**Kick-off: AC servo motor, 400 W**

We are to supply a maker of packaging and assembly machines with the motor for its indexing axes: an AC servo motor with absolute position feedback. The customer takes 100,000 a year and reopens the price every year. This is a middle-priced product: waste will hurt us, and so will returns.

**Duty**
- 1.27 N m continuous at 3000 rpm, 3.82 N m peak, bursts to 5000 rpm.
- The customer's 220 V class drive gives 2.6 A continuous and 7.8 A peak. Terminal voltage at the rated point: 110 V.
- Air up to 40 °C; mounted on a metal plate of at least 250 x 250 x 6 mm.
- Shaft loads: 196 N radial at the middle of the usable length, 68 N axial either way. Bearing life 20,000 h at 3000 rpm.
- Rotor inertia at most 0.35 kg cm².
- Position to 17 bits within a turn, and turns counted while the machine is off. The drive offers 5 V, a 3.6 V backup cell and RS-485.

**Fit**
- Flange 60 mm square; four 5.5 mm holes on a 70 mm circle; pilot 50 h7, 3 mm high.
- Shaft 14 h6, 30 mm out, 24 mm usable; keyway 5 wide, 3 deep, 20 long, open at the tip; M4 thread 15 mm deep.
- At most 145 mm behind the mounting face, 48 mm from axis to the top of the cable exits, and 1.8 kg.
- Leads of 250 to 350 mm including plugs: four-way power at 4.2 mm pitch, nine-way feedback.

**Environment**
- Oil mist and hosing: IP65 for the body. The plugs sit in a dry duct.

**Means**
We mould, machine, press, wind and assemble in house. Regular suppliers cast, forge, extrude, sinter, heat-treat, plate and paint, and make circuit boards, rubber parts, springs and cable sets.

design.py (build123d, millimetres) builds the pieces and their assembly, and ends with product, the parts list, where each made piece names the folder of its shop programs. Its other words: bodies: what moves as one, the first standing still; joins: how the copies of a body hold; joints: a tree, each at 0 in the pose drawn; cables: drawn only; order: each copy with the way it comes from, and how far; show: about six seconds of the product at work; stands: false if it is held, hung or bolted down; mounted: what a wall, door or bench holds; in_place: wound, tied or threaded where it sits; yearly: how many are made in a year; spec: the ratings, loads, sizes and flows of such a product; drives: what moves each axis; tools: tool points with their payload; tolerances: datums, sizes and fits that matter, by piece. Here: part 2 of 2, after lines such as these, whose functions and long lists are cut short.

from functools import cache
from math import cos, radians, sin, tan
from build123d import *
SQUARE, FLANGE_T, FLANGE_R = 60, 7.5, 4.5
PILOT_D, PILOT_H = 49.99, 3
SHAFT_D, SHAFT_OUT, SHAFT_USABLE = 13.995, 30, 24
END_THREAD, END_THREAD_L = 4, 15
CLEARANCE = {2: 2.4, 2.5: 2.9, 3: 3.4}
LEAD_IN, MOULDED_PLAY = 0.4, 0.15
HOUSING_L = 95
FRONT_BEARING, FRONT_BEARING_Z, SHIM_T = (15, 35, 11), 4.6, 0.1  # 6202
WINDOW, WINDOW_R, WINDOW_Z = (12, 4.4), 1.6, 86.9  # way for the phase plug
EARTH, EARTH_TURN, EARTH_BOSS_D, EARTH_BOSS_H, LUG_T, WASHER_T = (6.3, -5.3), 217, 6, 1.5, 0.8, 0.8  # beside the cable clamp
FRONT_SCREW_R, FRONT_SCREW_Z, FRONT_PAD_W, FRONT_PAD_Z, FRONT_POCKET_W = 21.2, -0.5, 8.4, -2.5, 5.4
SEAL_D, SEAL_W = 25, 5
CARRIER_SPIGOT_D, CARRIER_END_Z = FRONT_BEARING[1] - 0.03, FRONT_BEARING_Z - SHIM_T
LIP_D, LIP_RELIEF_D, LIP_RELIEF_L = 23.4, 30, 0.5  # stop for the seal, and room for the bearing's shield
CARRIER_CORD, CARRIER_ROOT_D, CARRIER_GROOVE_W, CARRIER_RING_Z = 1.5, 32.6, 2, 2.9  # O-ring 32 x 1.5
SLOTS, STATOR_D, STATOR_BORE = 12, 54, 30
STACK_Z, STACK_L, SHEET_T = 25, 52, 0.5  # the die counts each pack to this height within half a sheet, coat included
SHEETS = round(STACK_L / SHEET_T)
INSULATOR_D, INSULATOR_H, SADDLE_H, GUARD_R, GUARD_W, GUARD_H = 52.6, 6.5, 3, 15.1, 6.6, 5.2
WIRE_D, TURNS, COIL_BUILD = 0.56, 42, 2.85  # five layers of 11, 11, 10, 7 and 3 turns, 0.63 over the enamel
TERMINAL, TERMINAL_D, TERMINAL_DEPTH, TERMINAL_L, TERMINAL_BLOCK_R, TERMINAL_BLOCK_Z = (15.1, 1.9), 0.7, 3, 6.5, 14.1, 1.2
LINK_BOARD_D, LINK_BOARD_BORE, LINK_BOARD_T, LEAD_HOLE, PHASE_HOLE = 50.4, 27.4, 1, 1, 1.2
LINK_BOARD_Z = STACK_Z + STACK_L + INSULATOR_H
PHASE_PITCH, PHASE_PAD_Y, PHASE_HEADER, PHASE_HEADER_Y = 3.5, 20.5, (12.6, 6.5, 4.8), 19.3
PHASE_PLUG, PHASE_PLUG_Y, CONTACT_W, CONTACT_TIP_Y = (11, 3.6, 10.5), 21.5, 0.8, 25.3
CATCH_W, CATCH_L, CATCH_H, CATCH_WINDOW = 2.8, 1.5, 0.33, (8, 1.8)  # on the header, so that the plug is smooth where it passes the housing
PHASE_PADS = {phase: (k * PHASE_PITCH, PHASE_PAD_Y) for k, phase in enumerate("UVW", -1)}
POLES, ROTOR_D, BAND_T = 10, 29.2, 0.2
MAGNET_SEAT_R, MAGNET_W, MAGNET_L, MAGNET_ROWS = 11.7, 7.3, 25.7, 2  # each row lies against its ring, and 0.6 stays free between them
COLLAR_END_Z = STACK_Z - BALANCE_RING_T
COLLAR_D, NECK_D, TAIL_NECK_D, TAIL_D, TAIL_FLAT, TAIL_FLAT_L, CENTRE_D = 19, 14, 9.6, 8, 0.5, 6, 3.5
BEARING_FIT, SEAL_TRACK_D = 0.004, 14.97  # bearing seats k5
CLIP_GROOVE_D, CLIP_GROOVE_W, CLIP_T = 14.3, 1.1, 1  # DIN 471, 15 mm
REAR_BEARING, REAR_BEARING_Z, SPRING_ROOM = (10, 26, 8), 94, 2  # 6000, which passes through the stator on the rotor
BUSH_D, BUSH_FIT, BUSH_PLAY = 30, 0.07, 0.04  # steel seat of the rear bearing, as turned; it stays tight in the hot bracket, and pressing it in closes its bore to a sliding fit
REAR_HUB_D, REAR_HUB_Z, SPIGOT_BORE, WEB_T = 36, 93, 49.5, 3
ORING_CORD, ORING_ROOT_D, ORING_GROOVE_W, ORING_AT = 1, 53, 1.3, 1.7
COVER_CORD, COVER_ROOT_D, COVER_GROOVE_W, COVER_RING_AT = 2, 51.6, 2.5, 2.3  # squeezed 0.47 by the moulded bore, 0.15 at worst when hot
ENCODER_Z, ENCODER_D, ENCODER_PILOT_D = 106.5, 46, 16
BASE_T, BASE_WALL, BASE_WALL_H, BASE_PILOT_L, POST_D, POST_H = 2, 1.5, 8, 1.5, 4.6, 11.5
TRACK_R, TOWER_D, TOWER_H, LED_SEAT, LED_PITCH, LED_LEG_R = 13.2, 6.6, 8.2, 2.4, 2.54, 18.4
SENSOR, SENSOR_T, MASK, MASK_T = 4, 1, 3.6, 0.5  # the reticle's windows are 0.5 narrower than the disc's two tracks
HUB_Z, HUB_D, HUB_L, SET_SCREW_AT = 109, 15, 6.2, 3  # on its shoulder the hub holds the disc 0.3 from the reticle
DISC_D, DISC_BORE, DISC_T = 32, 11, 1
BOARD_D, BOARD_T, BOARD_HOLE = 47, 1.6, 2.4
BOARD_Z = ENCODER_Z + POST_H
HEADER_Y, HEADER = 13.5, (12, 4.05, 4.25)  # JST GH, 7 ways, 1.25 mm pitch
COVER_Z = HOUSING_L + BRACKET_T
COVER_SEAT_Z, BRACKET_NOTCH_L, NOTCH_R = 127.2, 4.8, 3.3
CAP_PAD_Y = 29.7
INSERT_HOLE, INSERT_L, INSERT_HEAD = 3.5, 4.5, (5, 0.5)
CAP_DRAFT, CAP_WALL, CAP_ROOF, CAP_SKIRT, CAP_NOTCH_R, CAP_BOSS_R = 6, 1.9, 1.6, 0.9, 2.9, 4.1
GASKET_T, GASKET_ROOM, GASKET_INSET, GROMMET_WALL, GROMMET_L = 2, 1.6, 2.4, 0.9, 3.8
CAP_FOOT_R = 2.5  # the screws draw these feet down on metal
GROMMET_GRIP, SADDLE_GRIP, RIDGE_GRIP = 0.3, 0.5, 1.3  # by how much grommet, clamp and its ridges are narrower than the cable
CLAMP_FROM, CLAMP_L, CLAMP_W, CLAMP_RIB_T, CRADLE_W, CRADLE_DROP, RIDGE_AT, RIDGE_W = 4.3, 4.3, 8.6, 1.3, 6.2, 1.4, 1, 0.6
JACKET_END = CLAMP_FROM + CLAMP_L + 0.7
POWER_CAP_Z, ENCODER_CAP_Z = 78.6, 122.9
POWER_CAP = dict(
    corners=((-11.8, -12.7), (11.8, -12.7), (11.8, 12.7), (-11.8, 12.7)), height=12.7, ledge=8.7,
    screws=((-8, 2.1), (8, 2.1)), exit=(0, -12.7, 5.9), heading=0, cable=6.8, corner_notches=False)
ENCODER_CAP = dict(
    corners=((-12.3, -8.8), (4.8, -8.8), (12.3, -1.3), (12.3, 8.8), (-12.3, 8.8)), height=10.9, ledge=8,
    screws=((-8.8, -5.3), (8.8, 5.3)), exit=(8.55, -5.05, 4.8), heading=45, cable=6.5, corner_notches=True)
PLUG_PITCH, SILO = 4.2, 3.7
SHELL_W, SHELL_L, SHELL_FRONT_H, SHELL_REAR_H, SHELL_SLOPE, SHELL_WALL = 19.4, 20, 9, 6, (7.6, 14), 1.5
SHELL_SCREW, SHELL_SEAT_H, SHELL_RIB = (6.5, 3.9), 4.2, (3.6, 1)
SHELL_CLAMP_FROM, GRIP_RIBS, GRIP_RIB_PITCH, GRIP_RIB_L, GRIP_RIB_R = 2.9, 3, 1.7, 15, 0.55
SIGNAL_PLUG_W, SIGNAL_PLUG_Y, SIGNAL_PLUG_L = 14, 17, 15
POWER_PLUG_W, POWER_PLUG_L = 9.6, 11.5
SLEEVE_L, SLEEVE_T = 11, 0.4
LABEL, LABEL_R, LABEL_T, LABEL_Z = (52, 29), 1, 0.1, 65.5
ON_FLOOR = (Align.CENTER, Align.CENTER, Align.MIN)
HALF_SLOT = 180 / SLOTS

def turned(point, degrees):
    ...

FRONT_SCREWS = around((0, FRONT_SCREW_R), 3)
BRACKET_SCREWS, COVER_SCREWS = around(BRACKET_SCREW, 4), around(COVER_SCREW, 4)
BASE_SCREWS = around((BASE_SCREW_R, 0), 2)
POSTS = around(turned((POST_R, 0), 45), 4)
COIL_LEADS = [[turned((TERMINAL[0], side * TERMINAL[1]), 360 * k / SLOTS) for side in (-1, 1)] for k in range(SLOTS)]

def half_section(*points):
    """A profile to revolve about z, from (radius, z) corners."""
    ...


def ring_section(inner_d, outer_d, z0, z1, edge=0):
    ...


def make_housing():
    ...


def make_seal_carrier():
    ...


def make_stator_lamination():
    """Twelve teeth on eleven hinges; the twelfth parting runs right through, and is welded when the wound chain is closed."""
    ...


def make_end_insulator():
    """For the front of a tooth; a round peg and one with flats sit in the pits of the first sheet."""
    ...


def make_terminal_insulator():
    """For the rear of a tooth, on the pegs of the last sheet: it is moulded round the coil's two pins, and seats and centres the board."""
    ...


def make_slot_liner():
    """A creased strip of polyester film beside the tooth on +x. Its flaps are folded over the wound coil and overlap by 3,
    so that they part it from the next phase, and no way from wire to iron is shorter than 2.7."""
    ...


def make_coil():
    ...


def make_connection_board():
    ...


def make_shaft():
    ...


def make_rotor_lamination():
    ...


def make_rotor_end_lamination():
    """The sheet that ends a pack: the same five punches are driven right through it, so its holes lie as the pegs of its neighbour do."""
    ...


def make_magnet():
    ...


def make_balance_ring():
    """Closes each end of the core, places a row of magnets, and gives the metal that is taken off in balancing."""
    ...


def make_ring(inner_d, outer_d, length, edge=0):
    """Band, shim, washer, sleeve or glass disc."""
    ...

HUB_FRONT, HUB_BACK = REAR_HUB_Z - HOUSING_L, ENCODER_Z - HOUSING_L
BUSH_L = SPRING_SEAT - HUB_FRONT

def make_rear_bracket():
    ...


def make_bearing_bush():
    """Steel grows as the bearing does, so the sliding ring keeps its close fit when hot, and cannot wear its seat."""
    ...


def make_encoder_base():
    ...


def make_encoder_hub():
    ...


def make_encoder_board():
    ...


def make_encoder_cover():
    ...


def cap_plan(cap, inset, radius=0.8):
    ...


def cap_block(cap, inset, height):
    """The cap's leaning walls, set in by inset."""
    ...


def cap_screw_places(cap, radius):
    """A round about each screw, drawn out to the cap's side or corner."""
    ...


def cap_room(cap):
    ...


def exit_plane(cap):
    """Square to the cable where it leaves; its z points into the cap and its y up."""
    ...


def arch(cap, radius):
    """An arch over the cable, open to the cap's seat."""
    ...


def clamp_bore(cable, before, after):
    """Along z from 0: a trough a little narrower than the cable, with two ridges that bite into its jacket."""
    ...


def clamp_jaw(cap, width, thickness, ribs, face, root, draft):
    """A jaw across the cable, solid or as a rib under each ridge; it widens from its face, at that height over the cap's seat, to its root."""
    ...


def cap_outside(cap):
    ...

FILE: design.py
def cap_part(cap):
    with BuildPart() as part:
        add(cap_outside(cap))
        add(cap_room(cap), mode=Mode.SUBTRACT)
        extrude(cap_plan(cap, CAP_SKIRT) - cap_screw_places(cap, CAP_FOOT_R), GASKET_ROOM, mode=Mode.SUBTRACT)
        add(clamp_jaw(cap, CLAMP_W, CLAMP_RIB_T, 2, cap["exit"][2] + 0.3, cap["height"] - CAP_ROOF + 0.2, 1))
        with Locations(*cap["screws"]):
            Cone(CLEARANCE[2.5] / 2 + 0.1, CLEARANCE[2.5] / 2, cap["ledge"], align=ON_FLOOR, mode=Mode.SUBTRACT)
        extrude(arch(cap, cap["cable"] / 2 + GROMMET_WALL), 3.5, dir=exit_plane(cap).z_dir, mode=Mode.SUBTRACT)
    return part.part


def gasket_part(cap):
    """A flat frame, squeezed by a fifth, that runs inside the cap's screws, with the grommet that fills the cap's arch."""
    inward, radius = exit_plane(cap).z_dir, cap["cable"] / 2 + GROMMET_WALL
    with BuildPart() as collar:
        extrude(arch(cap, radius + 0.8), GROMMET_L, dir=inward)
        add(cap_room(cap), mode=Mode.INTERSECT)
    with BuildPart() as sill:
        extrude(arch(cap, radius + 0.12), GROMMET_L, dir=inward)
        add(cap_block(cap, 0, GASKET_ROOM), mode=Mode.INTERSECT)
    with BuildPart() as gasket:
        extrude(arch(cap, radius + 0.12), GROMMET_L, dir=inward)
        add(cap_block(cap, 0.3, cap["height"]), mode=Mode.INTERSECT)
        add([collar.part, sill.part])
        with BuildSketch():
            add(cap_plan(cap, CAP_SKIRT + 0.15))
            add(cap_screw_places(cap, CAP_FOOT_R + 0.15), mode=Mode.SUBTRACT)
            add(cap_plan(cap, GASKET_INSET) - cap_screw_places(cap, CAP_BOSS_R - 0.1), mode=Mode.SUBTRACT)
        extrude(amount=GASKET_T)
        with Locations(exit_plane(cap)):
            Cylinder((cap["cable"] - GROMMET_GRIP) / 2, GROMMET_L + 1, align=ON_FLOOR, mode=Mode.SUBTRACT)
    return gasket.part


@cache
def make_power_cap():
    return cap_part(POWER_CAP)


@cache
def make_encoder_cap():
    return cap_part(ENCODER_CAP)


@cache
def make_power_gasket():
    return gasket_part(POWER_CAP)


@cache
def make_encoder_gasket():
    return gasket_part(ENCODER_CAP)


@cache
def shell_outside():
    with BuildPart() as outside:
        with BuildSketch():
            with Locations((0, SHELL_L / 2)):
                RectangleRounded(SHELL_W, SHELL_L, 0.6)
        extrude(amount=SHELL_FRONT_H, taper=1)
        with BuildSketch(Plane.YZ):
            Polygon((-1, SHELL_REAR_H), (SHELL_SLOPE[0], SHELL_REAR_H), (SHELL_SLOPE[1], SHELL_FRONT_H), (-1, SHELL_FRONT_H), align=None)
        extrude(amount=SHELL_W, both=True, mode=Mode.SUBTRACT)
        with BuildSketch(Plane.XY.offset(SHELL_SEAT_H)):
            with Locations((-SHELL_SCREW[0], SHELL_SCREW[1])):
                Circle(2.2)
            with Locations(SHELL_SCREW):
                RegularPolygon((4 + MOULDED_PLAY) / 2, 6, major_radius=False, rotation=30)
        extrude(amount=SHELL_REAR_H - SHELL_SEAT_H, mode=Mode.SUBTRACT)
        foot, top = Vector(SHELL_SLOPE[0], SHELL_REAR_H), Vector(SHELL_SLOPE[1], SHELL_FRONT_H)
        with BuildSketch(Plane.YZ):  # grip ribs across the slope
            with Locations(*[(foot + top) / 2 + (top - foot).normalized() * GRIP_RIB_PITCH * (k - (GRIP_RIBS - 1) / 2) - Vector(0, 0.33) for k in range(GRIP_RIBS)]):
                Circle(GRIP_RIB_R)
        extrude(amount=GRIP_RIB_L / 2, both=True)
    return outside.part


@cache
def make_plug_shell():
    """One half of the encoder plug's cable clamp; two like halves close round the plug's rear flange."""
    room_w, roof, mouth = SHELL_W - 2 * SHELL_WALL, SHELL_FRONT_H - SHELL_WALL, SIGNAL_PLUG_W + 0.3
    start, end = SHELL_SLOPE[0], SIGNAL_PLUG_Y + 1.5
    with BuildPart() as room:
        with BuildSketch():
            with Locations((0, (start + end) / 2)):
                RectangleRounded(room_w, end - start, 0.6)
            with Locations((-room_w / 2, SIGNAL_PLUG_Y - 0.2), (room_w / 2, SIGNAL_PLUG_Y - 0.2)):  # ribs that push the plug home
                RectangleRounded(*SHELL_RIB, 0.3, align=(Align.CENTER, Align.MAX), mode=Mode.SUBTRACT)
        extrude(amount=roof, taper=1)
        with BuildSketch(Plane.YZ):
            Polygon((0, SHELL_REAR_H - SHELL_WALL), (start, SHELL_REAR_H - SHELL_WALL), (SHELL_SLOPE[1], roof), (0, roof), align=None)
        extrude(amount=SHELL_W, both=True, mode=Mode.SUBTRACT)
    with BuildPart() as shell:
        add(shell_outside())
        add(room.part, mode=Mode.SUBTRACT)
        with BuildSketch():
            with Locations((0, SHELL_L - 1)):
                Rectangle(mouth + 0.25, 4)
        extrude(amount=mouth / 2, taper=1, mode=Mode.SUBTRACT)
        with BuildSketch():  # cable entry, and the saddle that grips the jacket
            with Locations((0, 0.5)):
                Rectangle(8.6, 4)
        extrude(amount=3.7, taper=1, mode=Mode.SUBTRACT)
        with Locations(Plane((0, SHELL_CLAMP_FROM, 0), z_dir=(0, 1, 0))):
            add(clamp_bore(ENCODER_CAP["cable"], SHELL_CLAMP_FROM, 1.5), mode=Mode.SUBTRACT)
        with Locations(SHELL_SCREW, (-SHELL_SCREW[0], SHELL_SCREW[1])):
            Cone(CLEARANCE[2] / 2, CLEARANCE[2] / 2 - 0.08, SHELL_SEAT_H, align=ON_FLOOR, mode=Mode.SUBTRACT)
    return shell.part


@cache
def make_label():
    with BuildPart() as label:
        with BuildSketch():
            RectangleRounded(*LABEL, LABEL_R)
        extrude(amount=LABEL_T)
    return label.part


# ---------------------------------------------------------------- bought parts
def shank(d, length):
    return [(0, -length), (0.38 * d, -length), (d / 2, 0.12 * d - length), (d / 2, 0)]


def make_pan_screw(d, length):
    """ISO 7045, and the thread-forming screw of 2.2 mm."""
    head, high = {2: (4, 1.6), 2.2: (4.2, 1.8), 2.5: (5, 2.1), 3: (5.6, 2.4)}[d]
    with BuildPart() as screw:
        revolve(half_section(*shank(d, length), (head / 2, 0), (head / 2, high), (0, high)), Axis.Z)
        fillet(screw.edges().group_by(Axis.Z)[-1], 0.52 * high)
        with BuildSketch(Plane.XY.offset(high)):
            Rectangle(0.55 * head, 0.22 * d)
            Rectangle(0.22 * d, 0.55 * head)
        extrude(amount=-0.55 * high, mode=Mode.SUBTRACT)
    return screw.part


def make_socket_screw(length):
    """ISO 4762, M3."""
    with BuildPart() as screw:
        revolve(half_section(*shank(3, length), (2.75, 0), (2.75, 2.7), (2.5, 3), (0, 3)), Axis.Z)
        with BuildSketch(Plane.XY.offset(3)):
            RegularPolygon(1.25, 6, major_radius=False)
        extrude(amount=-1.65, mode=Mode.SUBTRACT)
    return screw.part


def make_set_screw():
    with BuildPart() as screw:
        revolve(half_section(*shank(3, 4), (0, 0)), Axis.Z)
        with BuildSketch():
            RegularPolygon(0.75, 6, major_radius=False)
        extrude(amount=-1.56, mode=Mode.SUBTRACT)
    return screw.part


def make_nut():
    with BuildPart() as nut:
        with BuildSketch():
            RegularPolygon(2, 6, major_radius=False, rotation=30)
            Circle(1, mode=Mode.SUBTRACT)
        extrude(amount=1.6)
    return nut.part


def make_bearing_ring(size, outer):
    bore, outside, width = size
    race, depth = bore + 0.32 * (outside - bore), 0.5
    with BuildPart() as ring:
        revolve(ring_section(race + 0.5, outside, 0, width, 0.3) if outer else ring_section(bore, race, 0, width, 0.3), Axis.Z)
        with Locations((0, 0, width / 2)):  # the row of balls, and its track in the inner ring
            ball = (outside - bore) / 7
            Torus(race / 2 - depth + ball, ball + (0 if outer else 0.01), mode=Mode.ADD if outer else Mode.SUBTRACT)
    return ring.part


def make_shaft_seal():
    """Lip seal 15 x 25 x 5, its open side at z = 0."""
    r, lip = SEAL_D / 2, SEAL_TRACK_D / 2
    with BuildPart() as seal:
        revolve(half_section((r - 0.3, 0), (r + 0.05, 0.5), (r + 0.05, SEAL_W - 0.3), (r - 0.3, SEAL_W), (lip + 0.3, SEAL_W), (lip + 0.9, 3),
                             (lip - 0.05, 1.1), (lip + 0.4, 0.2), (lip + 1.6, 0.2), (lip + 1.6, 2.8), (lip + 2.2, 3.7), (r - 1.6, 3.7),
                             (r - 1.3, 0)), Axis.Z)
        with Locations((0, 0, 1.1)):
            Torus(lip + 1.9, 0.6, mode=Mode.SUBTRACT)
    return seal.part


def make_torus(ring_d, cord):
    with BuildPart() as torus:
        Torus(ring_d / 2, cord / 2)
    return torus.part


def make_circlip():
    with BuildPart() as clip:
        with BuildSketch():
            with Locations((0, -0.5)):
                Circle(8.85)
            with Locations((-2.3, 8.8), (2.3, 8.8)):
                Circle(1.8)
                Circle(0.85, mode=Mode.SUBTRACT)
            Circle(CLIP_GROOVE_D / 2, mode=Mode.SUBTRACT)
            with Locations((0, 9)):
                Rectangle(1.2, 6, mode=Mode.SUBTRACT)
        extrude(amount=CLIP_T)
    return clip.part


def make_wave_spring():
    strip, rise = 0.4, SPRING_ROOM + 0.2
    waves = [[(*turned((r, 0), a), (rise - strip) * (1 + sin(radians(3 * a))) / 2 - 0.1) for a in range(0, 360, 10)] for r in (9.8, 12.8)]
    with BuildPart() as spring:
        extrude(Face.make_surface_from_curves(*[Edge.make_spline([Vector(p) for p in wave], periodic=True) for wave in waves]), strip, dir=(0, 0, 1))
    return spring.part


def make_diode():
    """3 mm infrared diode; its legs are bent outward and up to the board."""
    low, high, out = 0.7 - LED_SEAT, POST_H + BOARD_T + 0.8 - LED_SEAT, TRACK_R - LED_LEG_R
    with BuildPart() as diode:
        Cylinder(1.9, 1, align=ON_FLOOR)
        Cylinder(1.5, 3.66, align=ON_FLOOR)
        with Locations((0, 0, 3.66)):
            Sphere(1.49)
        for side in (-1, 1):
            with BuildSketch(Plane.YZ.offset(side * LED_PITCH / 2 - 0.25)):
                Polygon((0.25, 0), (-0.25, 0), (-0.25, low + 0.5), (out + 0.25, low + 0.5), (out + 0.25, high), (out - 0.25, high),
                        (out - 0.25, low), (0.25, low), align=None)
            extrude(amount=0.5, dir=(1, 0, 0))
    return diode.part


def make_block(length, width, height):
    """Glass mask or sensor package."""
    with BuildPart() as block:
        Box(length, width, height, align=ON_FLOOR)
    return block.part


def make_header():
    with BuildPart() as header:
        Box(*HEADER, align=ON_FLOOR)
        with Locations((0, 0.6, 0.6)):
            Box(HEADER[0] - 2, HEADER[1] - 1.2, HEADER[2] - 1.2, align=ON_FLOOR, mode=Mode.SUBTRACT)
        with Locations((0, 0.4, HEADER[2])):  # window for the plug's latch
            Box(3, 1.4, 1.2, mode=Mode.SUBTRACT)
    return header.part


def make_header_plug():
    with BuildPart() as plug:
        with Locations((0, 1.2 - HEADER[1] / 2, 0.6)):
            Box(HEADER[0] - 2, 5, HEADER[2] - 1.2, align=(Align.CENTER, Align.MIN, Align.MIN))
        with BuildSketch(Plane.YZ):
            Polygon((-0.2, HEADER[2] - 0.6), (1.05, HEADER[2] - 0.6), (1.05, HEADER[2] - 0.25), align=None)
        extrude(amount=1.4, both=True)
    return plug.part


def make_terminal_pin():
    with BuildPart() as pin:
        Cylinder(TERMINAL_D / 2, TERMINAL_L, align=ON_FLOOR)
        chamfer(pin.edges().sort_by(Axis.Z)[-1], 0.2)
    return pin.part


def phase_plug_section(play):
    """Square to the way in, with the key slot off centre."""
    width, thickness, _ = PHASE_PLUG
    with BuildSketch(Plane((0, PHASE_PLUG_Y, PHASE_HEADER[2] / 2), x_dir=(-1, 0, 0), z_dir=(0, 1, 0))) as section:
        RectangleRounded(width + play, thickness + play, 1.2)
        with Locations((PHASE_PITCH / 2, -thickness / 2)):
            Rectangle(0.8 - play, 1.2 - play, mode=Mode.SUBTRACT)
    return section.sketch


def make_phase_contact():
    """A square pin of the header, bent toward +y; its short reflow tail ends within the board, clear of the coils."""
    back, front, low, high = PHASE_PAD_Y - CONTACT_W / 2, PHASE_PAD_Y + CONTACT_W / 2, (PHASE_HEADER[2] - CONTACT_W) / 2, (PHASE_HEADER[2] + CONTACT_W) / 2
    with BuildPart() as contact:
        with BuildSketch(Plane.YZ):
            Polygon((back, -LINK_BOARD_T), (front, -LINK_BOARD_T), (front, low), (CONTACT_TIP_Y, low), (CONTACT_TIP_Y, high), (back, high), align=None)
        extrude(amount=CONTACT_W / 2, both=True)
    return contact.part


def phase_catch(width):
    """A barb inside the header's mouth, with its ramp outward; it drops into a notch of the plug."""
    face, mouth = (PHASE_HEADER[2] + PHASE_PLUG[1]) / 2, PHASE_HEADER_Y + PHASE_HEADER[1]
    with BuildPart() as catch:
        with BuildSketch(Plane.YZ):
            Polygon((mouth, face + 0.03), (mouth - CATCH_L, face + 0.03), (mouth - CATCH_L + 0.25, face - CATCH_H), align=None)
        extrude(amount=width / 2, both=True)
    return catch.part


def make_phase_header():
    """Stands on the board at z = 0 with its mouth toward +y."""
    contact, catch = make_phase_contact(), phase_catch(CATCH_W)
    with BuildPart() as header:
        with Locations((0, PHASE_HEADER_Y)):
            Box(*PHASE_HEADER, align=(Align.CENTER, Align.MIN, Align.MIN))
        extrude(phase_plug_section(0.06), PHASE_HEADER[1], dir=(0, 1, 0), mode=Mode.SUBTRACT)
        with Locations((0, PHASE_HEADER_Y + PHASE_HEADER[1] - CATCH_L, PHASE_HEADER[2])):  # behind the catch, which so stands on a springy bridge
            Box(*CATCH_WINDOW, 1.4, align=(Align.CENTER, Align.MAX, Align.CENTER), mode=Mode.SUBTRACT)
        add(catch)
        with GridLocations(PHASE_PITCH, 0, 3, 1):
            add(contact, mode=Mode.SUBTRACT)
    return header.part


def make_phase_plug():
    mouths, contact, notch = PHASE_PLUG_Y + PHASE_PLUG[2], make_phase_contact(), phase_catch(CATCH_W + 0.2)
    with BuildPart() as plug:
        extrude(phase_plug_section(0), PHASE_PLUG[2], dir=(0, 1, 0))
        add(notch, mode=Mode.SUBTRACT)
        with GridLocations(PHASE_PITCH, 0, 3, 1):
            add(contact, mode=Mode.SUBTRACT)
            with Locations((0, CONTACT_TIP_Y, PHASE_HEADER[2] / 2)):
                Box(2.1, mouths - CONTACT_TIP_Y, 2.1, align=(Align.CENTER, Align.MIN, Align.CENTER), mode=Mode.SUBTRACT)
    return plug.part


def make_insert():
    """Its head at z = 0. The knurl is 4 across and melts 0.25 a side into the hole; drawn at its root"""
    (head, thickness), r = INSERT_HEAD, INSERT_HOLE / 2 + 0.04
    with BuildPart() as insert:
        revolve(half_section((1.25, 0), (1.25, -INSERT_L), (r, -INSERT_L), (r, -thickness), (head / 2, -thickness), (head / 2, 0)), Axis.Z)
    return insert.part


def make_earth_lug():
    with BuildPart() as lug:
        with BuildSketch():
            Circle(2.75)
            Rectangle(3, 5, align=(Align.CENTER, Align.MAX))
            Circle(1.6, mode=Mode.SUBTRACT)
        extrude(amount=LUG_T)
        with BuildSketch(Plane.XZ.offset(3.4)):
            with Locations((0, 1.5)):
                Circle(1.5)
        extrude(amount=2.6)
        with Locations(Plane((0, -6, 1.5), z_dir=(0, 1, 0))):
            Cylinder(0.95, 2, align=ON_FLOOR, mode=Mode.SUBTRACT)
    return lug.part


def make_plug(ways, width, length, silo_l, latch_out, ears):
    """A crimp plug with ways x ways silos; its rear face is at y = 0 and its latch underneath."""
    rear = Plane((0, 0, 0), x_dir=(1, 0, 0), z_dir=(0, 1, 0))
    with BuildPart() as plug:
        with BuildSketch(rear):
            Rectangle(width, width)
        extrude(amount=length)
        with BuildSketch(rear):
            Rectangle(*ears)
        extrude(amount=1.2)
        with BuildSketch(rear.offset(length)):
            with GridLocations(PLUG_PITCH, PLUG_PITCH, ways, ways):
                Rectangle(SILO, SILO)
                Circle(1.1, mode=Mode.SUBTRACT)
        extrude(amount=silo_l)
        with BuildSketch(rear):
            with GridLocations(PLUG_PITCH, PLUG_PITCH, ways, ways):
                Rectangle(SILO - 0.3, SILO - 0.3)
        extrude(amount=5, mode=Mode.SUBTRACT)
        face, out, tail = -width / 2, -width / 2 - latch_out, length - 10
        with BuildSketch(Plane.YZ):
            Polygon((tail, out), (length + 6.5, out), (length + 6.5, out + 1), (length + 5, face - 0.4), (length + 4, face - 0.4), (length + 4, out + 1),
                    (length - 1, out + 1), (length - 1, face), (length - 3, face), (length - 3, out + 1), (tail, out + 1), align=None)
        extrude(amount=1.7, both=True)
    return plug.part


# ---------------------------------------------------------------- places in the product
AXIS_H = SQUARE / 2
MOTOR = Plane((0, 0, AXIS_H), x_dir=(-1, 0, 0), z_dir=(0, 1, 0)).location
FLIP = Rot(0, 180, 0)
POWER_SEAT, ENCODER_SEAT = Pos(0, POWER_CAP_Z, SQUARE), Pos(0, ENCODER_CAP_Z, AXIS_H + CAP_PAD_Y)
EARTH_SEAT = POWER_SEAT * Pos(*EARTH, EARTH_BOSS_H) * Rot(0, 0, EARTH_TURN)
POWER_PLUG = Pos(14.5, 141.5, 64) * Rot(0, 0, 90) * Rot(-4, 0, 0) * Rot(0, 29, 0)
SIGNAL_PLUG = Pos(38, 160, 9.1) * Rot(0, 0, 42) * Rot(5, 0, 0) * Rot(0, -8, 0)
POWER_SLEEVE = Plane((37.5, 130, 62.5), z_dir=(-0.68, 0.73, 0)).location
SIGNAL_SLEEVE = SIGNAL_PLUG * Plane((0, -13 - SLEEVE_L, 0), z_dir=(0, 1, 0)).location


def station(z, x=0, y=0):
    return MOTOR * Pos(x, y, z)


if __name__ == "__main__":
    front_screw, cap_screw, base_screw = make_pan_screw(2.5, 8), make_pan_screw(2.5, 12), make_pan_screw(2.5, 6)
    board_screw, shell_screw, nut = make_pan_screw(2.2, 6.5), make_pan_screw(2, 10), make_nut()
    bracket_screw, cover_screw = make_socket_screw(12), make_socket_screw(40)
    spring_washer, insert, pin, contact = make_ring(3.1, 5.6, WASHER_T), make_insert(), make_terminal_pin(), make_phase_contact()
    teeth = [Rot(0, 0, 2 * k * HALF_SLOT) for k in range(SLOTS)]
    shell_sides = [SIGNAL_PLUG, SIGNAL_PLUG * FLIP]
    assembly = Compound(children=[
        station(0) * make_housing(),  # Housing-1
        station(CARRIER_END_Z) * make_ring(LIP_RELIEF_D, FRONT_BEARING[1] - 0.2, SHIM_T),  # Shim-1
        station(FRONT_BEARING_Z) * make_bearing_ring(FRONT_BEARING, True),  # Front bearing outer-1
        station(FRONT_BEARING_Z) * make_bearing_ring(FRONT_BEARING, False),  # Front bearing inner-1
        station(0) * make_seal_carrier(),  # Seal carrier-1
        station(CARRIER_RING_Z) * make_torus(CARRIER_ROOT_D + CARRIER_CORD, CARRIER_CORD),  # Carrier ring-1
        *[station(FRONT_SCREW_Z, x, y) * FLIP * front_screw for x, y in FRONT_SCREWS],  # Front screw
        station(-PILOT_H) * make_shaft_seal(),  # Shaft seal-1
        station(1.1 - PILOT_H) * make_torus(SEAL_TRACK_D + 3.8, 1.2),  # Seal spring-1
        *[station(STACK_Z + k * SHEET_T) * make_stator_lamination() for k in range(SHEETS)],  # Stator lamination
        *[station(STACK_Z) * tooth * Rot(180, 0, 0) * make_end_insulator() for tooth in teeth],  # End insulator
        *[station(STACK_Z + STACK_L) * tooth * make_terminal_insulator() for tooth in teeth],  # Terminal insulator
        *[station(STACK_Z + STACK_L + GUARD_H - TERMINAL_DEPTH, x, y) * pin for pair in COIL_LEADS for x, y in pair],  # Terminal pin
        *[station(STACK_Z + STACK_L / 2) * tooth * Rot(side, 0, 0) * make_slot_liner() for side in (0, 180) for tooth in teeth],  # Slot liner

        *[station(STACK_Z + STACK_L / 2) * tooth * make_coil() for tooth in teeth],  # Coil
        station(LINK_BOARD_Z) * make_connection_board(),  # Connection board-1
        station(LINK_BOARD_Z + LINK_BOARD_T) * make_phase_header(),  # Phase header-1
        *[station(LINK_BOARD_Z + LINK_BOARD_T, x) * contact for x, _ in PHASE_PADS.values()],  # Phase contact
        station(LINK_BOARD_Z + LINK_BOARD_T) * make_phase_plug(),  # Phase plug-1
        station(0) * make_shaft(),  # Shaft-1
        station(FRONT_BEARING_Z - CLIP_T) * make_circlip(),  # Circlip-1
        *[station(STACK_Z + k * SHEET_T) * make_rotor_lamination() for k in range(SHEETS - 1)],  # Rotor lamination
        station(STACK_Z + STACK_L - SHEET_T) * make_rotor_end_lamination(),  # Rotor end lamination-1
        *[station(z) * make_balance_ring() for z in (COLLAR_END_Z, STACK_Z + STACK_L)],  # Balance ring
        *[station(z) * Rot(0, 0, 360 * k / POLES) * make_magnet() for z in (STACK_Z + MAGNET_L / 2, STACK_Z + STACK_L - MAGNET_L / 2) for k in range(POLES)],  # Magnet
        station(STACK_Z) * make_ring(ROTOR_D - 2 * BAND_T, ROTOR_D, STACK_L),  # Rotor band-1
        station(REAR_BEARING_Z) * make_bearing_ring(REAR_BEARING, True),  # Rear bearing outer-1
        station(REAR_BEARING_Z) * make_bearing_ring(REAR_BEARING, False),  # Rear bearing inner-1
        station(REAR_BEARING_Z + REAR_BEARING[2]) * make_wave_spring(),  # Wave spring-1
        station(HOUSING_L) * make_rear_bracket(),  # Rear bracket-1
        station(REAR_HUB_Z) * make_bearing_bush(),  # Bearing bush-1
        station(HOUSING_L - ORING_AT) * make_torus(ORING_ROOT_D + ORING_CORD, ORING_CORD),  # Sealing ring-1
        station(COVER_Z + COVER_RING_AT) * make_torus(COVER_ROOT_D + COVER_CORD, COVER_CORD),  # Cover ring-1
        *[seat * spring_washer for seat in (*[station(COVER_Z, x, y) for x, y in BRACKET_SCREWS], EARTH_SEAT * Pos(0, 0, LUG_T))],  # Spring washer
        *[station(COVER_Z + WASHER_T, x, y) * bracket_screw for x, y in BRACKET_SCREWS],  # Bracket screw
        station(ENCODER_Z) * make_encoder_base(),  # Encoder base-1
        *[station(ENCODER_Z + BASE_T, x, y) * base_screw for x, y in BASE_SCREWS],  # Base screw
        station(ENCODER_Z + LED_SEAT, 0, -TRACK_R) * make_diode(),  # Infrared LED-1
        station(HUB_Z) * make_encoder_hub(),  # Encoder hub-1
        station(HUB_Z + SET_SCREW_AT, 0, TAIL_D / 2 - TAIL_FLAT + 4) * Rot(-90, 0, 0) * make_set_screw(),  # Set screw-1
        station(HUB_Z + HUB_L) * make_ring(DISC_BORE, DISC_D, DISC_T),  # Code disc-1
        station(BOARD_Z) * make_encoder_board(),  # Encoder board-1
        station(BOARD_Z, 0, -TRACK_R) * FLIP * make_block(SENSOR, SENSOR, SENSOR_T),  # Optical sensor-1
        station(BOARD_Z - SENSOR_T, 0, -TRACK_R) * FLIP * make_block(MASK, MASK, MASK_T),  # Mask-1
        station(BOARD_Z + BOARD_T, 0, HEADER_Y) * make_header(),  # Header-1
        station(BOARD_Z + BOARD_T, 0, HEADER_Y) * make_header_plug(),  # Header plug-1
        *[station(BOARD_Z + BOARD_T, x, y) * board_screw for x, y in POSTS],  # Board screw
        station(COVER_Z) * make_encoder_cover(),  # Encoder cover-1
        *[station(COVER_SEAT_Z, x, y) * cover_screw for x, y in COVER_SCREWS],  # Cover screw
        *[ENCODER_SEAT * Pos(x, y) * insert for x, y in ENCODER_CAP["screws"]],  # Insert
        EARTH_SEAT * make_earth_lug(),  # Earth lug-1
        EARTH_SEAT * Pos(0, 0, LUG_T + WASHER_T) * make_pan_screw(3, 6),  # Earth screw-1
        POWER_SEAT * make_power_gasket(),  # Power gasket-1
        POWER_SEAT * make_power_cap(),  # Power cap-1
        ENCODER_SEAT * make_encoder_gasket(),  # Encoder gasket-1
        ENCODER_SEAT * make_encoder_cap(),  # Encoder cap-1
        *[seat * Pos(x, y, cap["ledge"]) * cap_screw for seat, cap in ((POWER_SEAT, POWER_CAP), (ENCODER_SEAT, ENCODER_CAP)) for x, y in cap["screws"]],  # Cap screw
        POWER_PLUG * make_plug(2, POWER_PLUG_W, POWER_PLUG_L, 8.1, 3.3, (POWER_PLUG_W, 12)),  # Power plug-1
        SIGNAL_PLUG * Pos(0, SIGNAL_PLUG_Y, 0) * make_plug(3, SIGNAL_PLUG_W, SIGNAL_PLUG_L, 8.9, 2.6, (15.8, SIGNAL_PLUG_W)),  # Encoder plug-1
        *[side * make_plug_shell() for side in shell_sides],  # Plug shell
        *[side * Pos(-SHELL_SCREW[0], SHELL_SCREW[1], SHELL_SEAT_H) * shell_screw for side in shell_sides],  # Shell screw
        *[side * Pos(*SHELL_SCREW, SHELL_SEAT_H) * nut for side in shell_sides[::-1]],  # Shell nut
        POWER_SLEEVE * make_ring(POWER_CAP["cable"], POWER_CAP["cable"] + 2 * SLEEVE_T, SLEEVE_L),  # Power sleeve-1
        SIGNAL_SLEEVE * make_ring(ENCODER_CAP["cable"], ENCODER_CAP["cable"] + 2 * SLEEVE_T, SLEEVE_L),  # Encoder sleeve-1
        Plane((SQUARE / 2, LABEL_Z, AXIS_H), x_dir=(0, 1, 0), z_dir=(1, 0, 0)).location * make_label(),  # Label-1
    ])


# ---------------------------------------------------------------- the product
def copies(name, count, first=1):
    return [f"{name}-{k}" for k in range(first, first + count)]


def point(place, *local):
    return [round(c, 2) for c in (place * Pos(*local)).position]


def way(place, position, direction):
    """A point of a cable and its direction there, given in a piece's or the motor's frame."""
    along = ((place * Pos(*direction)).position - place.position).normalized()
    return ["frame", point(place, *position), [round(c, 3) for c in along]]


ROOM = Location()
POWER_EXIT, ENCODER_EXIT = POWER_SEAT * exit_plane(POWER_CAP).location, ENCODER_SEAT * exit_plane(ENCODER_CAP).location
OUT, IN = (0, 0, -1), (0, 0, 1)
power_cable = [
    way(POWER_EXIT, (0, 0, JACKET_END), OUT), way(POWER_EXIT, (0, 0, 0), OUT),
    *[way(ROOM, p, d) for p, d in (
        ((-1, 50, 70), (-0.15, -0.83, 0.54)), ((-3, 38.5, 82), (0.02, -0.63, 0.77)), ((5, 25.5, 99), (0.58, -0.41, 0.7)),
        ((19.5, 20, 111), (0.91, -0.16, 0.39)), ((35, 19, 112.5), (0.98, 0.03, -0.18)), ((48.5, 21, 106.5), (0.78, 0.28, -0.56)),
        ((59.5, 29.5, 95.5), (0.47, 0.63, -0.62)), ((66, 46, 83.5), (0.12, 0.87, -0.48)), ((64, 74.5, 72), (-0.21, 0.94, -0.27)),
        ((51.5, 110, 64.5), (-0.45, 0.88, -0.13)))],
    way(POWER_SLEEVE, (0, 0, 0), IN), way(POWER_SLEEVE, (0, 0, SLEEVE_L), IN)]
encoder_cable = [
    way(ENCODER_EXIT, (0, 0, JACKET_END), OUT), way(ENCODER_EXIT, (0, 0, 0), OUT),
    *[way(ROOM, p, d) for p, d in (
        ((22.5, 96.5, 65), (0.47, -0.88, 0)), ((35.5, 73.5, 62.5), (0.56, -0.8, -0.21)), ((49.5, 59, 55.5), (0.76, -0.51, -0.39)),
        ((66.5, 52.5, 46), (0.82, -0.14, -0.55)), ((83.5, 54, 32), (0.68, 0.3, -0.67)), ((95.5, 66, 17), (0.33, 0.73, -0.6)),
        ((97.5, 84, 7), (-0.13, 0.94, -0.33)), ((90.5, 104, 3.5), (-0.52, 0.85, -0.03)), ((73, 124, 4.5), (-0.73, 0.68, 0.05)))],
    way(SIGNAL_SLEEVE, (0, 0, 0), IN), way(SIGNAL_PLUG, (0, 0, 0), (0, 1, 0)), way(SIGNAL_PLUG, (0, SHELL_SLOPE[0], 0), (0, 1, 0))]

CORE_D, SIGNAL_CORE_D = 1.85, 0.9  # 0.75 mm2 and 0.14 mm2
DOWN, PHASE_PLUG_REAR = (0, -1, 0), PHASE_PLUG_Y + PHASE_PLUG[2]
phase_leads = [
    {"d": CORE_D, "finish": colour, "through": [
        way(POWER_EXIT, (u, v, JACKET_END), IN), way(POWER_SEAT, (-2 * k, 2.4, 7.6), (-0.15 * k, 1, 0)),
        way(MOTOR, (k * PHASE_PITCH, PHASE_PLUG_REAR, WINDOW_Z), DOWN), way(MOTOR, (k * PHASE_PITCH, CONTACT_TIP_Y, WINDOW_Z), DOWN)]}
    for k, u, v, colour in ((-1, -1.35, 0, "red plastic"), (0, 0, 1.35, "white plastic"), (1, 1.35, 0, "black plastic"))]
# The earth core lies in a loop under the phases: it has 12 of slack and they have 3, so it is the last to come taut
earth_lead = {"d": CORE_D, "finish": "#6db33f plastic", "through": [
    way(POWER_EXIT, (0, -1.35, JACKET_END), IN), way(POWER_SEAT, (-2.9, 2, 3), (0, 1, -0.3)), way(POWER_SEAT, (0, 4.8, 2.2), (1, 0, 0)),
    way(POWER_SEAT, (2.3, 2, 2.6), (0, -1, 0.1)), way(EARTH_SEAT, (0, -6, 1.5), (0, 1, 0)), way(EARTH_SEAT, (0, -4.2, 1.5), (0, 1, 0))]}
plug_cores = [
    {"d": CORE_D, "finish": colour, "through": [
        way(Pos(*point(POWER_SLEEVE, 0, 0, SLEEVE_L)), (0.8 * x, 0.9 * x + 0.4 * z, 1.2 * z - 0.4 * x), (-0.8, 0.55, -sag)),
        way(POWER_PLUG, (x * PLUG_PITCH / 2, 0, z * PLUG_PITCH / 2), (0, 1, 0)), way(POWER_PLUG, (x * PLUG_PITCH / 2, 5, z * PLUG_PITCH / 2), (0, 1, 0))]}
    for x, z, sag, colour in ((-1, 1, 0, "red plastic"), (1, 1, 0, "white plastic"), (-1, -1, 0, "black plastic"), (1, -1, 1.5, "#6db33f plastic"))]
SIGNAL_COLOURS = ("red plastic", "black plastic", "green plastic", "brown plastic", "blue plastic", "white plastic", "grey plastic")
LOOP_X, LOOP_Z, PLUG_REAR_Y, PLUG_Z = -11, 127, HEADER_Y - HEADER[1] / 2 + 6.2, BOARD_Z + BOARD_T + HEADER[2] / 2


def signal_lead(pin_x, u, v):
    """From the jacket's end once round over the board, so that the cover comes far enough off to reach the plug."""
    back_x, radius = LOOP_X - u, (pin_x - LOOP_X + u) / 2
    return [way(ENCODER_EXIT, (u, v, JACKET_END), IN), way(ENCODER_EXIT, (u + 0.7, -ENCODER_CAP["exit"][2], JACKET_END + 4.2 + v), DOWN),
            way(MOTOR, (1.5 + u, 4, LOOP_Z + v), DOWN), way(MOTOR, (LOOP_X / 2 + 0.75, -2.25 - u, LOOP_Z + v), (-1, 0, 0)),
            way(MOTOR, (back_x, 4, LOOP_Z + v), (0, 1, -0.1)), way(MOTOR, (back_x, PLUG_REAR_Y, PLUG_Z + 1.5 + v), (0, 1, -0.2)),
            way(MOTOR, (back_x + radius, PLUG_REAR_Y + radius, PLUG_Z + v / 2), (1, 0, 0)), way(MOTOR, (pin_x, PLUG_REAR_Y, PLUG_Z), DOWN)]


BUNDLE = ((1.1, 0), (0.55, -0.95), (0.55, 0.95), (0, 0), (-0.55, -0.95), (-0.55, 0.95), (-1.1, 0))
signal_leads = [{"d": SIGNAL_CORE_D, "finish": colour, "through": signal_lead(1.25 * (3 - k), *place)}
                for k, (colour, place) in enumerate(zip(SIGNAL_COLOURS, BUNDLE))]
SIGNAL_WAYS = ((-1, 1), (0, 1), (1, 1), (-1, 0), (0, 0), (-1, -1), (0, -1))
shell_cores = [
    {"d": SIGNAL_CORE_D, "finish": colour, "through": [
        way(SIGNAL_PLUG, (1.2 * x, SHELL_SLOPE[0], 1.2 * z), (0, 1, 0)), way(SIGNAL_PLUG, (x * PLUG_PITCH, SIGNAL_PLUG_Y, z * PLUG_PITCH), (0, 1, 0)),
        way(SIGNAL_PLUG, (x * PLUG_PITCH, SIGNAL_PLUG_Y + 5, z * PLUG_PITCH), (0, 1, 0))]}
    for colour, (x, z) in zip(SIGNAL_COLOURS, SIGNAL_WAYS)]

STATOR_SHEETS, ROTOR_SHEETS = copies("Stator lamination", SHEETS), [*copies("Rotor lamination", SHEETS - 1), "Rotor end lamination-1"]
FRONT_INSULATORS, REAR_INSULATORS, PINS = copies("End insulator", SLOTS), copies("Terminal insulator", SLOTS), copies("Terminal pin", 2 * SLOTS)
COILS, LINERS, MAGNETS = copies("Coil", SLOTS), copies("Slot liner", 2 * SLOTS), copies("Magnet", POLES * MAGNET_ROWS)
BALANCE_RINGS, CONTACTS = copies("Balance ring", 2), copies("Phase contact", 3)
FRONT, REAR, ABOVE = [0, -1, 0], [0, 1, 0], [0, 0, 1]
PLUG_UP, PLUG_DOWN = way(SIGNAL_PLUG, (0, 0, 0), IN)[2], way(SIGNAL_PLUG, (0, 0, 0), OUT)[2]


def put(names, side, travel):
    return {"put": [names] if isinstance(names, str) else names, "from": side, "travel": travel}


def made(folder, material, finish, **more):
    return {"folder": folder, "material": material, "finish": finish, **more}


def bought(name, material, finish, grams, **more):
    return {"bought": name, "material": material, "finish": finish, "grams": grams, **more}


BLACK_STEEL, CASE_BLACK, PLASTIC_BLACK = "blackened steel", "#232326 paint", "#2b2b2e plastic"
SEAL_NAME = "rotary shaft seal 15 x 25 x 5 FKM with garter spring"
PHASE_HEADER_NAME = "keyed right-angle header for reflow, 3 ways, 3.5 mm pitch, 300 V 10 A, 130 C"
SENSOR_NAME = "photodiode array for absolute encoders, QFN 4 x 4, 3.3 V, with standby pin and its glass reticle bonded on in register"

product = {
    "name": "AC servo motor 400 W, 60 mm flange",
    "yearly": 100000,
    "pieces": {
        "Housing": made("housing", "aluminium A380", CASE_BLACK, inside="aluminium"),
        "Rear bracket": made("rear_bracket", "aluminium A380", CASE_BLACK, inside="aluminium"),
        "Shaft": made("shaft", "steel C45", "steel", threads=[{"male": False, "d": END_THREAD, "pitch": 0.7, "from": [0, 0, -SHAFT_OUT], "to": [0, 0, END_THREAD_L - SHAFT_OUT]}]),
        "Seal carrier": made("seal_carrier", "aluminium A380", CASE_BLACK),
        "Bearing bush": made("bearing_bush", "steel C45", "steel"),
        # The laminations are of fully processed silicon steel, 0.5 thick, with an insulating phosphate coat
        "Stator lamination": made("stator_lamination", "electrical steel M400-50A", "steel"),
        "Rotor lamination": made("rotor_lamination", "electrical steel M400-50A", "steel"),
        "Rotor end lamination": made("rotor_end_lamination", "electrical steel M400-50A", "steel"),
        "Balance ring": made("balance_ring", "aluminium 5052-H32", "aluminium"),
        "End insulator": made("end_insulator", "PBT-GF30 V0", "black plastic"),
        "Terminal insulator": made("terminal_insulator", "PBT-GF30 V0", "black plastic"),
        "Slot liner": made("slot_liner", "PET", "white plastic", flexible=True),
        "Connection board": made("connection_board", "FR4", "green plastic"),
        "Encoder base": made("encoder_base", "PBT-GF30", "black plastic"),
        "Encoder hub": made("encoder_hub", "aluminium 6061-T6", "aluminium"),
        "Encoder board": made("encoder_board", "FR4", "green plastic"),
        "Encoder cover": made("encoder_cover", "PBT-GF30 V0", PLASTIC_BLACK),
        "Power cap": made("power_cap", "PBT-GF30 V0", PLASTIC_BLACK),
        "Encoder cap": made("encoder_cap", "PBT-GF30 V0", PLASTIC_BLACK),
        "Power gasket": made("power_gasket", "rubber NBR", "black rubber"),
        "Encoder gasket": made("encoder_gasket", "rubber NBR", "black rubber"),
        "Plug shell": made("plug_shell", "PA6-GF30", PLASTIC_BLACK),
        "Label": made("label", "PET", "#dcdce0 plastic"),
        "Coil": bought(f"enamelled copper winding wire {WIRE_D} mm, grade 2, {TURNS} turns", "copper", "copper", 12.3),
        "Terminal pin": bought("tinned bobbin pin 0.7 x 6.5", "phosphor bronze", "tin", 0.02),
        "Phase header": bought(PHASE_HEADER_NAME, "PA46 V0", "#e8e2cf plastic", 0.3),
        "Phase contact": bought(PHASE_HEADER_NAME, "brass", "tin", 0.05),
        "Phase plug": bought("keyed crimp plug, 3 ways, 3.5 mm pitch, 300 V 10 A, 130 C", "PA46 V0", "white plastic", 0.6),
        "Magnet": bought("NdFeB segment magnet N48SH 25.7 x 7.3 x 2.7, nickel plated", "NdFeB", "nickel", 3.5),
        "Rotor band": bought("resin-impregnated glass banding tape 0.2 mm", "glass fibre", "#c9b77a plastic", 1.9),
        # Both bearings have C3 clearance, and are shielded and greased for life; their shields are not drawn
        "Front bearing outer": {"bought": "BEARING 6202"},
        "Front bearing inner": {"bought": "BEARING 6202"},
        "Rear bearing outer": {"bought": "BEARING 6000"},
        "Rear bearing inner": {"bought": "BEARING 6000"},
        "Shim": bought("bearing shim ring 30 x 35 x 0.1", "spring steel", "steel", 0.2),
        "Circlip": bought("circlip DIN 471 15 x 1", "spring steel", BLACK_STEEL, 0.7, flexible=True),
        "Wave spring": bought("wave spring washer for a 26 mm bearing, 19.6 x 25.6 x 0.4, 3.1 mm free, 100 N at 2 mm", "spring steel", BLACK_STEEL, 0.7, flexible=True),
        "Shaft seal": bought(SEAL_NAME, "rubber FKM", "#8a4548 rubber", 3.5),
        "Seal spring": bought(SEAL_NAME, "stainless steel 304", "steel", 0.2),
        "Sealing ring": {"bought": "ORING 53x1"},
        "Cover ring": {"bought": "ORING 51x2"},
        "Carrier ring": {"bought": "ORING 32x1.5"},
        "Code disc": bought("chrome-on-glass absolute code disc 32 x 11 x 1, 17 bit", "glass", "clear", 1.8),
        "Mask": bought(SENSOR_NAME, "glass", "clear", 0.02),
        "Infrared LED": bought("infrared LED 3 mm, 850 nm, 20 mA, formed legs", "epoxy", "clear", 0.2),
        "Optical sensor": bought(SENSOR_NAME, "epoxy", "black plastic", 0.05),
        "Header": bought("JST SM07B-GHS-TB socket, 7 ways, 1 A", "PA6", "#e8e2cf plastic", 0.3),
        "Header plug": bought("JST GHR-07V-S keyed plug, 7 ways, 1 A", "PA6", "white plastic", 0.1),
        "Earth lug": bought("ring terminal M3 for 0.75 mm2, tinned", "copper", "tin", 0.25),
        "Power plug": bought("Molex Mini-Fit Jr plug, 4 ways, 600 V 9 A, with crimp contacts", "PA6", PLASTIC_BLACK, 2.5),
        "Encoder plug": bought("AMP Mini-Universal Mate-N-Lok plug, 9 ways, with crimp contacts", "PA6", PLASTIC_BLACK, 5),
        "Power sleeve": bought("heat-shrink marker sleeve for 7 mm cable", "polyolefin", "white plastic", 0.1),
        "Encoder sleeve": bought("heat-shrink marker sleeve for 6.5 mm cable", "polyolefin", "white plastic", 0.1),
        "Front screw": {"bought": "ISO7045 M2.5x8", "finish": BLACK_STEEL},
        "Bracket screw": {"bought": "ISO4762 M3x12", "finish": BLACK_STEEL},
        "Spring washer": bought("spring lock washer DIN 7980 M3", "spring steel", BLACK_STEEL, 0.1),
        "Cover screw": {"bought": "ISO4762 M3x40", "finish": BLACK_STEEL},
        "Base screw": {"bought": "ISO7045 M2.5x6"},
        "Board screw": {"bought": "TAPPING 2.2x6.5"},
        "Set screw": {"bought": "ISO4026 M3x4"},
        "Insert": bought("flanged brass heat-set insert M2.5 x 4.5, for a 3.5 hole", "brass", "brass", 0.25,
                         threads=[{"male": False, "d": 2.5, "pitch": 0.45, "from": [0, 0, 0], "to": [0, 0, -INSERT_L]}]),
        "Earth screw": {"bought": "ISO7045 M3x6"},
        "Cap screw": {"bought": "ISO7045 M2.5x12", "finish": BLACK_STEEL},
        "Shell screw": {"bought": "ISO7045 M2x10", "finish": BLACK_STEEL},
        "Shell nut": {"bought": "ISO4032 M2", "finish": BLACK_STEEL},
    },
    "bodies": {
        "frame": ["Housing-1"],
        "rotor": ["Shaft-1", *ROTOR_SHEETS, *BALANCE_RINGS, *MAGNETS, "Rotor band-1", "Front bearing inner-1", "Rear bearing inner-1", "Circlip-1",
                  "Encoder hub-1", "Set screw-1", "Code disc-1"],
    },
    "joins": [
        # Both cores leave their dies as packs, each sheet clinched into the next; the heated housing is shrunk over the stator
        *[[sheet, following, "crimp"] for pack in (STATOR_SHEETS, ROTOR_SHEETS) for sheet, following in zip(pack, pack[1:])],
        *[[sheet, "Housing-1", "press"] for sheet in STATOR_SHEETS],
        *[[sheet, "Shaft-1", "press"] for sheet in ROTOR_SHEETS + BALANCE_RINGS],  # on the knurl
        *[[magnet, BALANCE_RINGS[k // POLES], "glue"] for k, magnet in enumerate(MAGNETS)],
        *[["Rotor band-1", magnet, "glue"] for magnet in MAGNETS],
        # Impregnating varnish bonds each coil to its insulators and liners
        *[[piece, coil, "glue"] for piece, coil in zip(FRONT_INSULATORS + REAR_INSULATORS + LINERS, 4 * COILS)],
        *[join for k, pin in enumerate(PINS) for join in (
            [REAR_INSULATORS[k // 2], pin, "overmould"], [pin, COILS[k // 2], "solder"], [pin, "Connection board-1", "solder"])],
        *[[contact, "Connection board-1", "solder"] for contact in CONTACTS], ["Phase plug-1", "Phase header-1", "snap"],
        ["Bearing bush-1", "Rear bracket-1", "press"],
        ["Front bearing inner-1", "Shaft-1", "press"], ["Rear bearing inner-1", "Shaft-1", "press"], ["Circlip-1", "Shaft-1", "snap"],
        ["Shaft seal-1", "Seal carrier-1", "press"],  # its rubber is 0.25 over the seat and 0.8 under the track; drawn with 0.1
        # The cap screws pass the wall, so they are set in thread sealant, which also locks the front, cover, base and set screws; not listed
        ["Code disc-1", "Encoder hub-1", "glue"], ["Infrared LED-1", "Encoder base-1", "glue"],
        ["Infrared LED-1", "Encoder board-1", "solder"], ["Optical sensor-1", "Encoder board-1", "solder"], ["Header-1", "Encoder board-1", "solder"],
        ["Header plug-1", "Header-1", "snap"],
        *[[insert, "Encoder cover-1", "press"] for insert in copies("Insert", 2)],  # knurled, and melted into their holes
        ["Label-1", "Housing-1", "glue"],
    ],
    "joints": [{"name": "shaft", "type": "hinge", "on": "frame", "moves": "rotor", "at": [0, FRONT_BEARING_Z, AXIS_H], "axis": REAR}],
    # 168 turns and 1.57 ohm a phase; with the magnets at 100 C and the iron saturating, 1.37 N m at 2.6 A and 3.98 N m at 7.8 A; 5000 rpm at most
    "drives": [{"joint": "shaft", "by": ["Coil-1", "Magnet-1"], "rated": 1.27, "peak": 3.82, "speed": 30000, "brake": False}],
    "tools": [{"on": "Shaft-1", "at": [0, SHAFT_USABLE / 2 - SHAFT_OUT, AXIS_H], "payload_kg": 20}],
    # Supply, all from the separate servo drive, which also holds the fuses, the overload trip and the stop circuit:
    #   U, V, W    inverter, 110 V 2.6 A rated, 7.8 A peak: power plug 1 to 3, 0.75 mm2 cores, phase plug, connection board, 12 coils in star
    #   earth      power plug 4, green and yellow core, ring lug and its own screw on the housing
    #   5 V 0.1 A  encoder plug, header J1.1 and J1.2, 3.3 V regulator: sensor, LED, processor, memory and line driver
    #   3.6 V      backup cell on the drive's cable, J1.3 and J1.4, behind a diode and 220 ohm: keeps the turn count, with the light pulsed
    #   RS-485     J1.5 and J1.6, clamped by a TVS array, to the drive's encoder input; the shield is J1.7
    "cables": [
        {"d": POWER_CAP["cable"], "finish": "#1c1c1f plastic", "through": power_cable},
        {"d": ENCODER_CAP["cable"], "finish": "#38383b rubber", "through": encoder_cable},
        *phase_leads, earth_lead, *plug_cores, *signal_leads, *shell_cores,
    ],
    "order": [
        {"put": ["Housing-1"]},
        # The pack is opened out straight on its hinges, lined and wound tooth by tooth, closed on a mandrel, welded at its seam and varnished.
        *[{"group": f"terminals {k + 1}", "steps": [{"put": [insulator]}, put(PINS[2 * k:2 * k + 2], REAR, 8)]} for k, insulator in enumerate(REAR_INSULATORS)],
        {"group": "stator", "steps": [
            {"put": STATOR_SHEETS[:1]}, *[put(sheet, REAR, 3) for sheet in STATOR_SHEETS[1:]],
            put(LINERS[:SLOTS], REAR, 60), put(LINERS[SLOTS:], REAR, 60),
            *[put(insulator, FRONT, 10) for insulator in FRONT_INSULATORS], *[put(f"@terminals {k + 1}", REAR, 10) for k in range(SLOTS)],
            {"put": COILS, "in_place": "wound"}, put("Connection board-1", REAR, 10), put(["Phase header-1", *CONTACTS], REAR, 10)]},
        put("@stator", REAR, 80),  # into the bare, heated housing
        # The power cable comes with its gasket, lug and plug; the plug goes in last, so the phase leads are out of the driver's way
        put("Power gasket-1", ABOVE, 15), put("Earth lug-1", ABOVE, 12), put("Spring washer-5", ABOVE, 12), put("Earth screw-1", ABOVE, 12),
        put("Phase plug-1", ABOVE, 25), put("Power cap-1", ABOVE, 15), put(copies("Cap screw", 2), ABOVE, 20),
        {"group": "core", "steps": [{"put": ROTOR_SHEETS[:1]}, *[put(sheet, REAR, 3) for sheet in ROTOR_SHEETS[1:]]]},
        {"group": "rotor", "steps": [
            {"put": ["Shaft-1"]}, put(BALANCE_RINGS[0], REAR, 96), put("@core", REAR, 96), put(BALANCE_RINGS[1], REAR, 45),
            *[put(magnet, way(MOTOR, (0, 0, 0), (*turned((1, 0), 360 * k / POLES), 0))[2], 6) for k, magnet in enumerate(MAGNETS)],
            {"put": ["Rotor band-1"], "in_place": "wound"},
            put(["Front bearing outer-1", "Front bearing inner-1"], FRONT, 50), put("Circlip-1", FRONT, 40),
            put(["Rear bearing outer-1", "Rear bearing inner-1"], REAR, 30)]},
        put("@rotor", FRONT, 125),  # with both bearings, on a guide; it comes out the same way
        put("Shim-1", FRONT, 40),  # chosen so that the carrier nips the outer ring as it seats
        {"group": "carrier", "steps": [{"put": ["Seal carrier-1"]}, put("Carrier ring-1", REAR, 8), put(["Shaft seal-1", "Seal spring-1"], FRONT, 10)]},
        put("@carrier", FRONT, 40), put(copies("Front screw", 3), FRONT, 15),
        {"group": "bracket", "steps": [
            {"put": ["Rear bracket-1"]}, put("Bearing bush-1", FRONT, 15), put("Sealing ring-1", FRONT, 10), put("Cover ring-1", REAR, 15), put("Wave spring-1", FRONT, 20)]},
        put("@bracket", REAR, 30), put(copies("Spring washer", 4), REAR, 25), put(copies("Bracket screw", 4), REAR, 35),
        {"group": "light", "steps": [{"put": ["Encoder base-1"]}, put("Infrared LED-1", FRONT, 20)]},
        put("@light", REAR, 20), put(copies("Base screw", 2), REAR, 20),
        put("Encoder hub-1", REAR, 15), put("Set screw-1", ABOVE, 35),
        # The shaft turns under a camera while the disc is nudged until its tracks run true within 0.003; then its glue is cured by UV
        put("Code disc-1", REAR, 8),
        {"group": "board", "steps": [{"put": ["Encoder board-1"]}, put(["Optical sensor-1", "Mask-1"], FRONT, 5), put("Header-1", REAR, 5)]},
        # On its dowels; the motor is then run against a reference encoder, and the error that is left is stored with the pole offset
        put("@board", REAR, 10), put(copies("Board screw", 4), REAR, 12),
        put("Header plug-1", ABOVE, 20),  # threaded through the cover first, which hangs on the leads' loop meanwhile
        {"group": "cover", "steps": [{"put": ["Encoder cover-1"]}, put(copies("Insert", 2), ABOVE, 8)]},
        put("@cover", REAR, 35), put(copies("Cover screw", 4), REAR, 48),
        put("Encoder gasket-1", ABOVE, 15), put("Encoder cap-1", ABOVE, 15), put(copies("Cap screw", 2, 3), ABOVE, 20),
        # Sleeves are slid on from the cables' ends, and the plugs are built round their crimped cores
        put("Power sleeve-1", ABOVE, 20), put("Power plug-1", ABOVE, 20), put("Encoder sleeve-1", ABOVE, 20),
        {"group": "plug", "steps": [
            {"put": ["Plug shell-2"]}, put("Encoder plug-1", PLUG_UP, 20), put("Plug shell-1", PLUG_UP, 15),
            put("Shell nut-1", PLUG_DOWN, 8), put("Shell nut-2", PLUG_UP, 8), put("Shell screw-1", PLUG_UP, 16), put("Shell screw-2", PLUG_DOWN, 16)]},
        put("@plug", ABOVE, 30),
        put("Label-1", [1, 0, 0], 5),
    ],
    "show": [{"move": {"shaft": 90}, "seconds": 0.7}, {"move": {"shaft": 180}, "seconds": 0.7}, {"move": {"shaft": 360}, "seconds": 0.8},
             {"move": {"shaft": 1440}, "seconds": 2.3, "steady": True}, {"move": {"shaft": 0}, "seconds": 1.8}],
    # The press fit closes the bush's bore, so seat, outside and bore are all held to IT6: the rear bearing must still slide
    "tolerances": {
        "Bearing bush": {"features": [{"at": [(BUSH_D + BUSH_FIT) / 2, 0, BUSH_L / 2], "size": "h6"},
                                      {"at": [(REAR_BEARING[1] + BUSH_PLAY) / 2, 0, BUSH_L / 2], "size": "H6"}]},
        "Rear bracket": {"features": [{"at": [BUSH_D / 2, 0, HUB_FRONT + BUSH_L / 2], "size": "H6"}]},
    },
    "stands": False,
    "mounted": ["Housing-1"],
    "spec": {
        "grams": 1600, "volts": 110, "watts": 400, "ip": 65,  # the mass includes the cables; IP65 holds for the body, not the plugs
        "mates": [["Housing-1", "PCD 70"], ["Shaft-1", "M4"]],
        "loads": [{"on": "Shaft-1", "newtons": 196, "way": [0, 0, -1], "at": [0, SHAFT_USABLE / 2 - SHAFT_OUT, AXIS_H]},
                  {"on": "Shaft-1", "newtons": 68, "way": REAR, "at": [0, -SHAFT_OUT, AXIS_H]}, {"joint": "shaft", "newton_metres": 3.82}],
    },
}
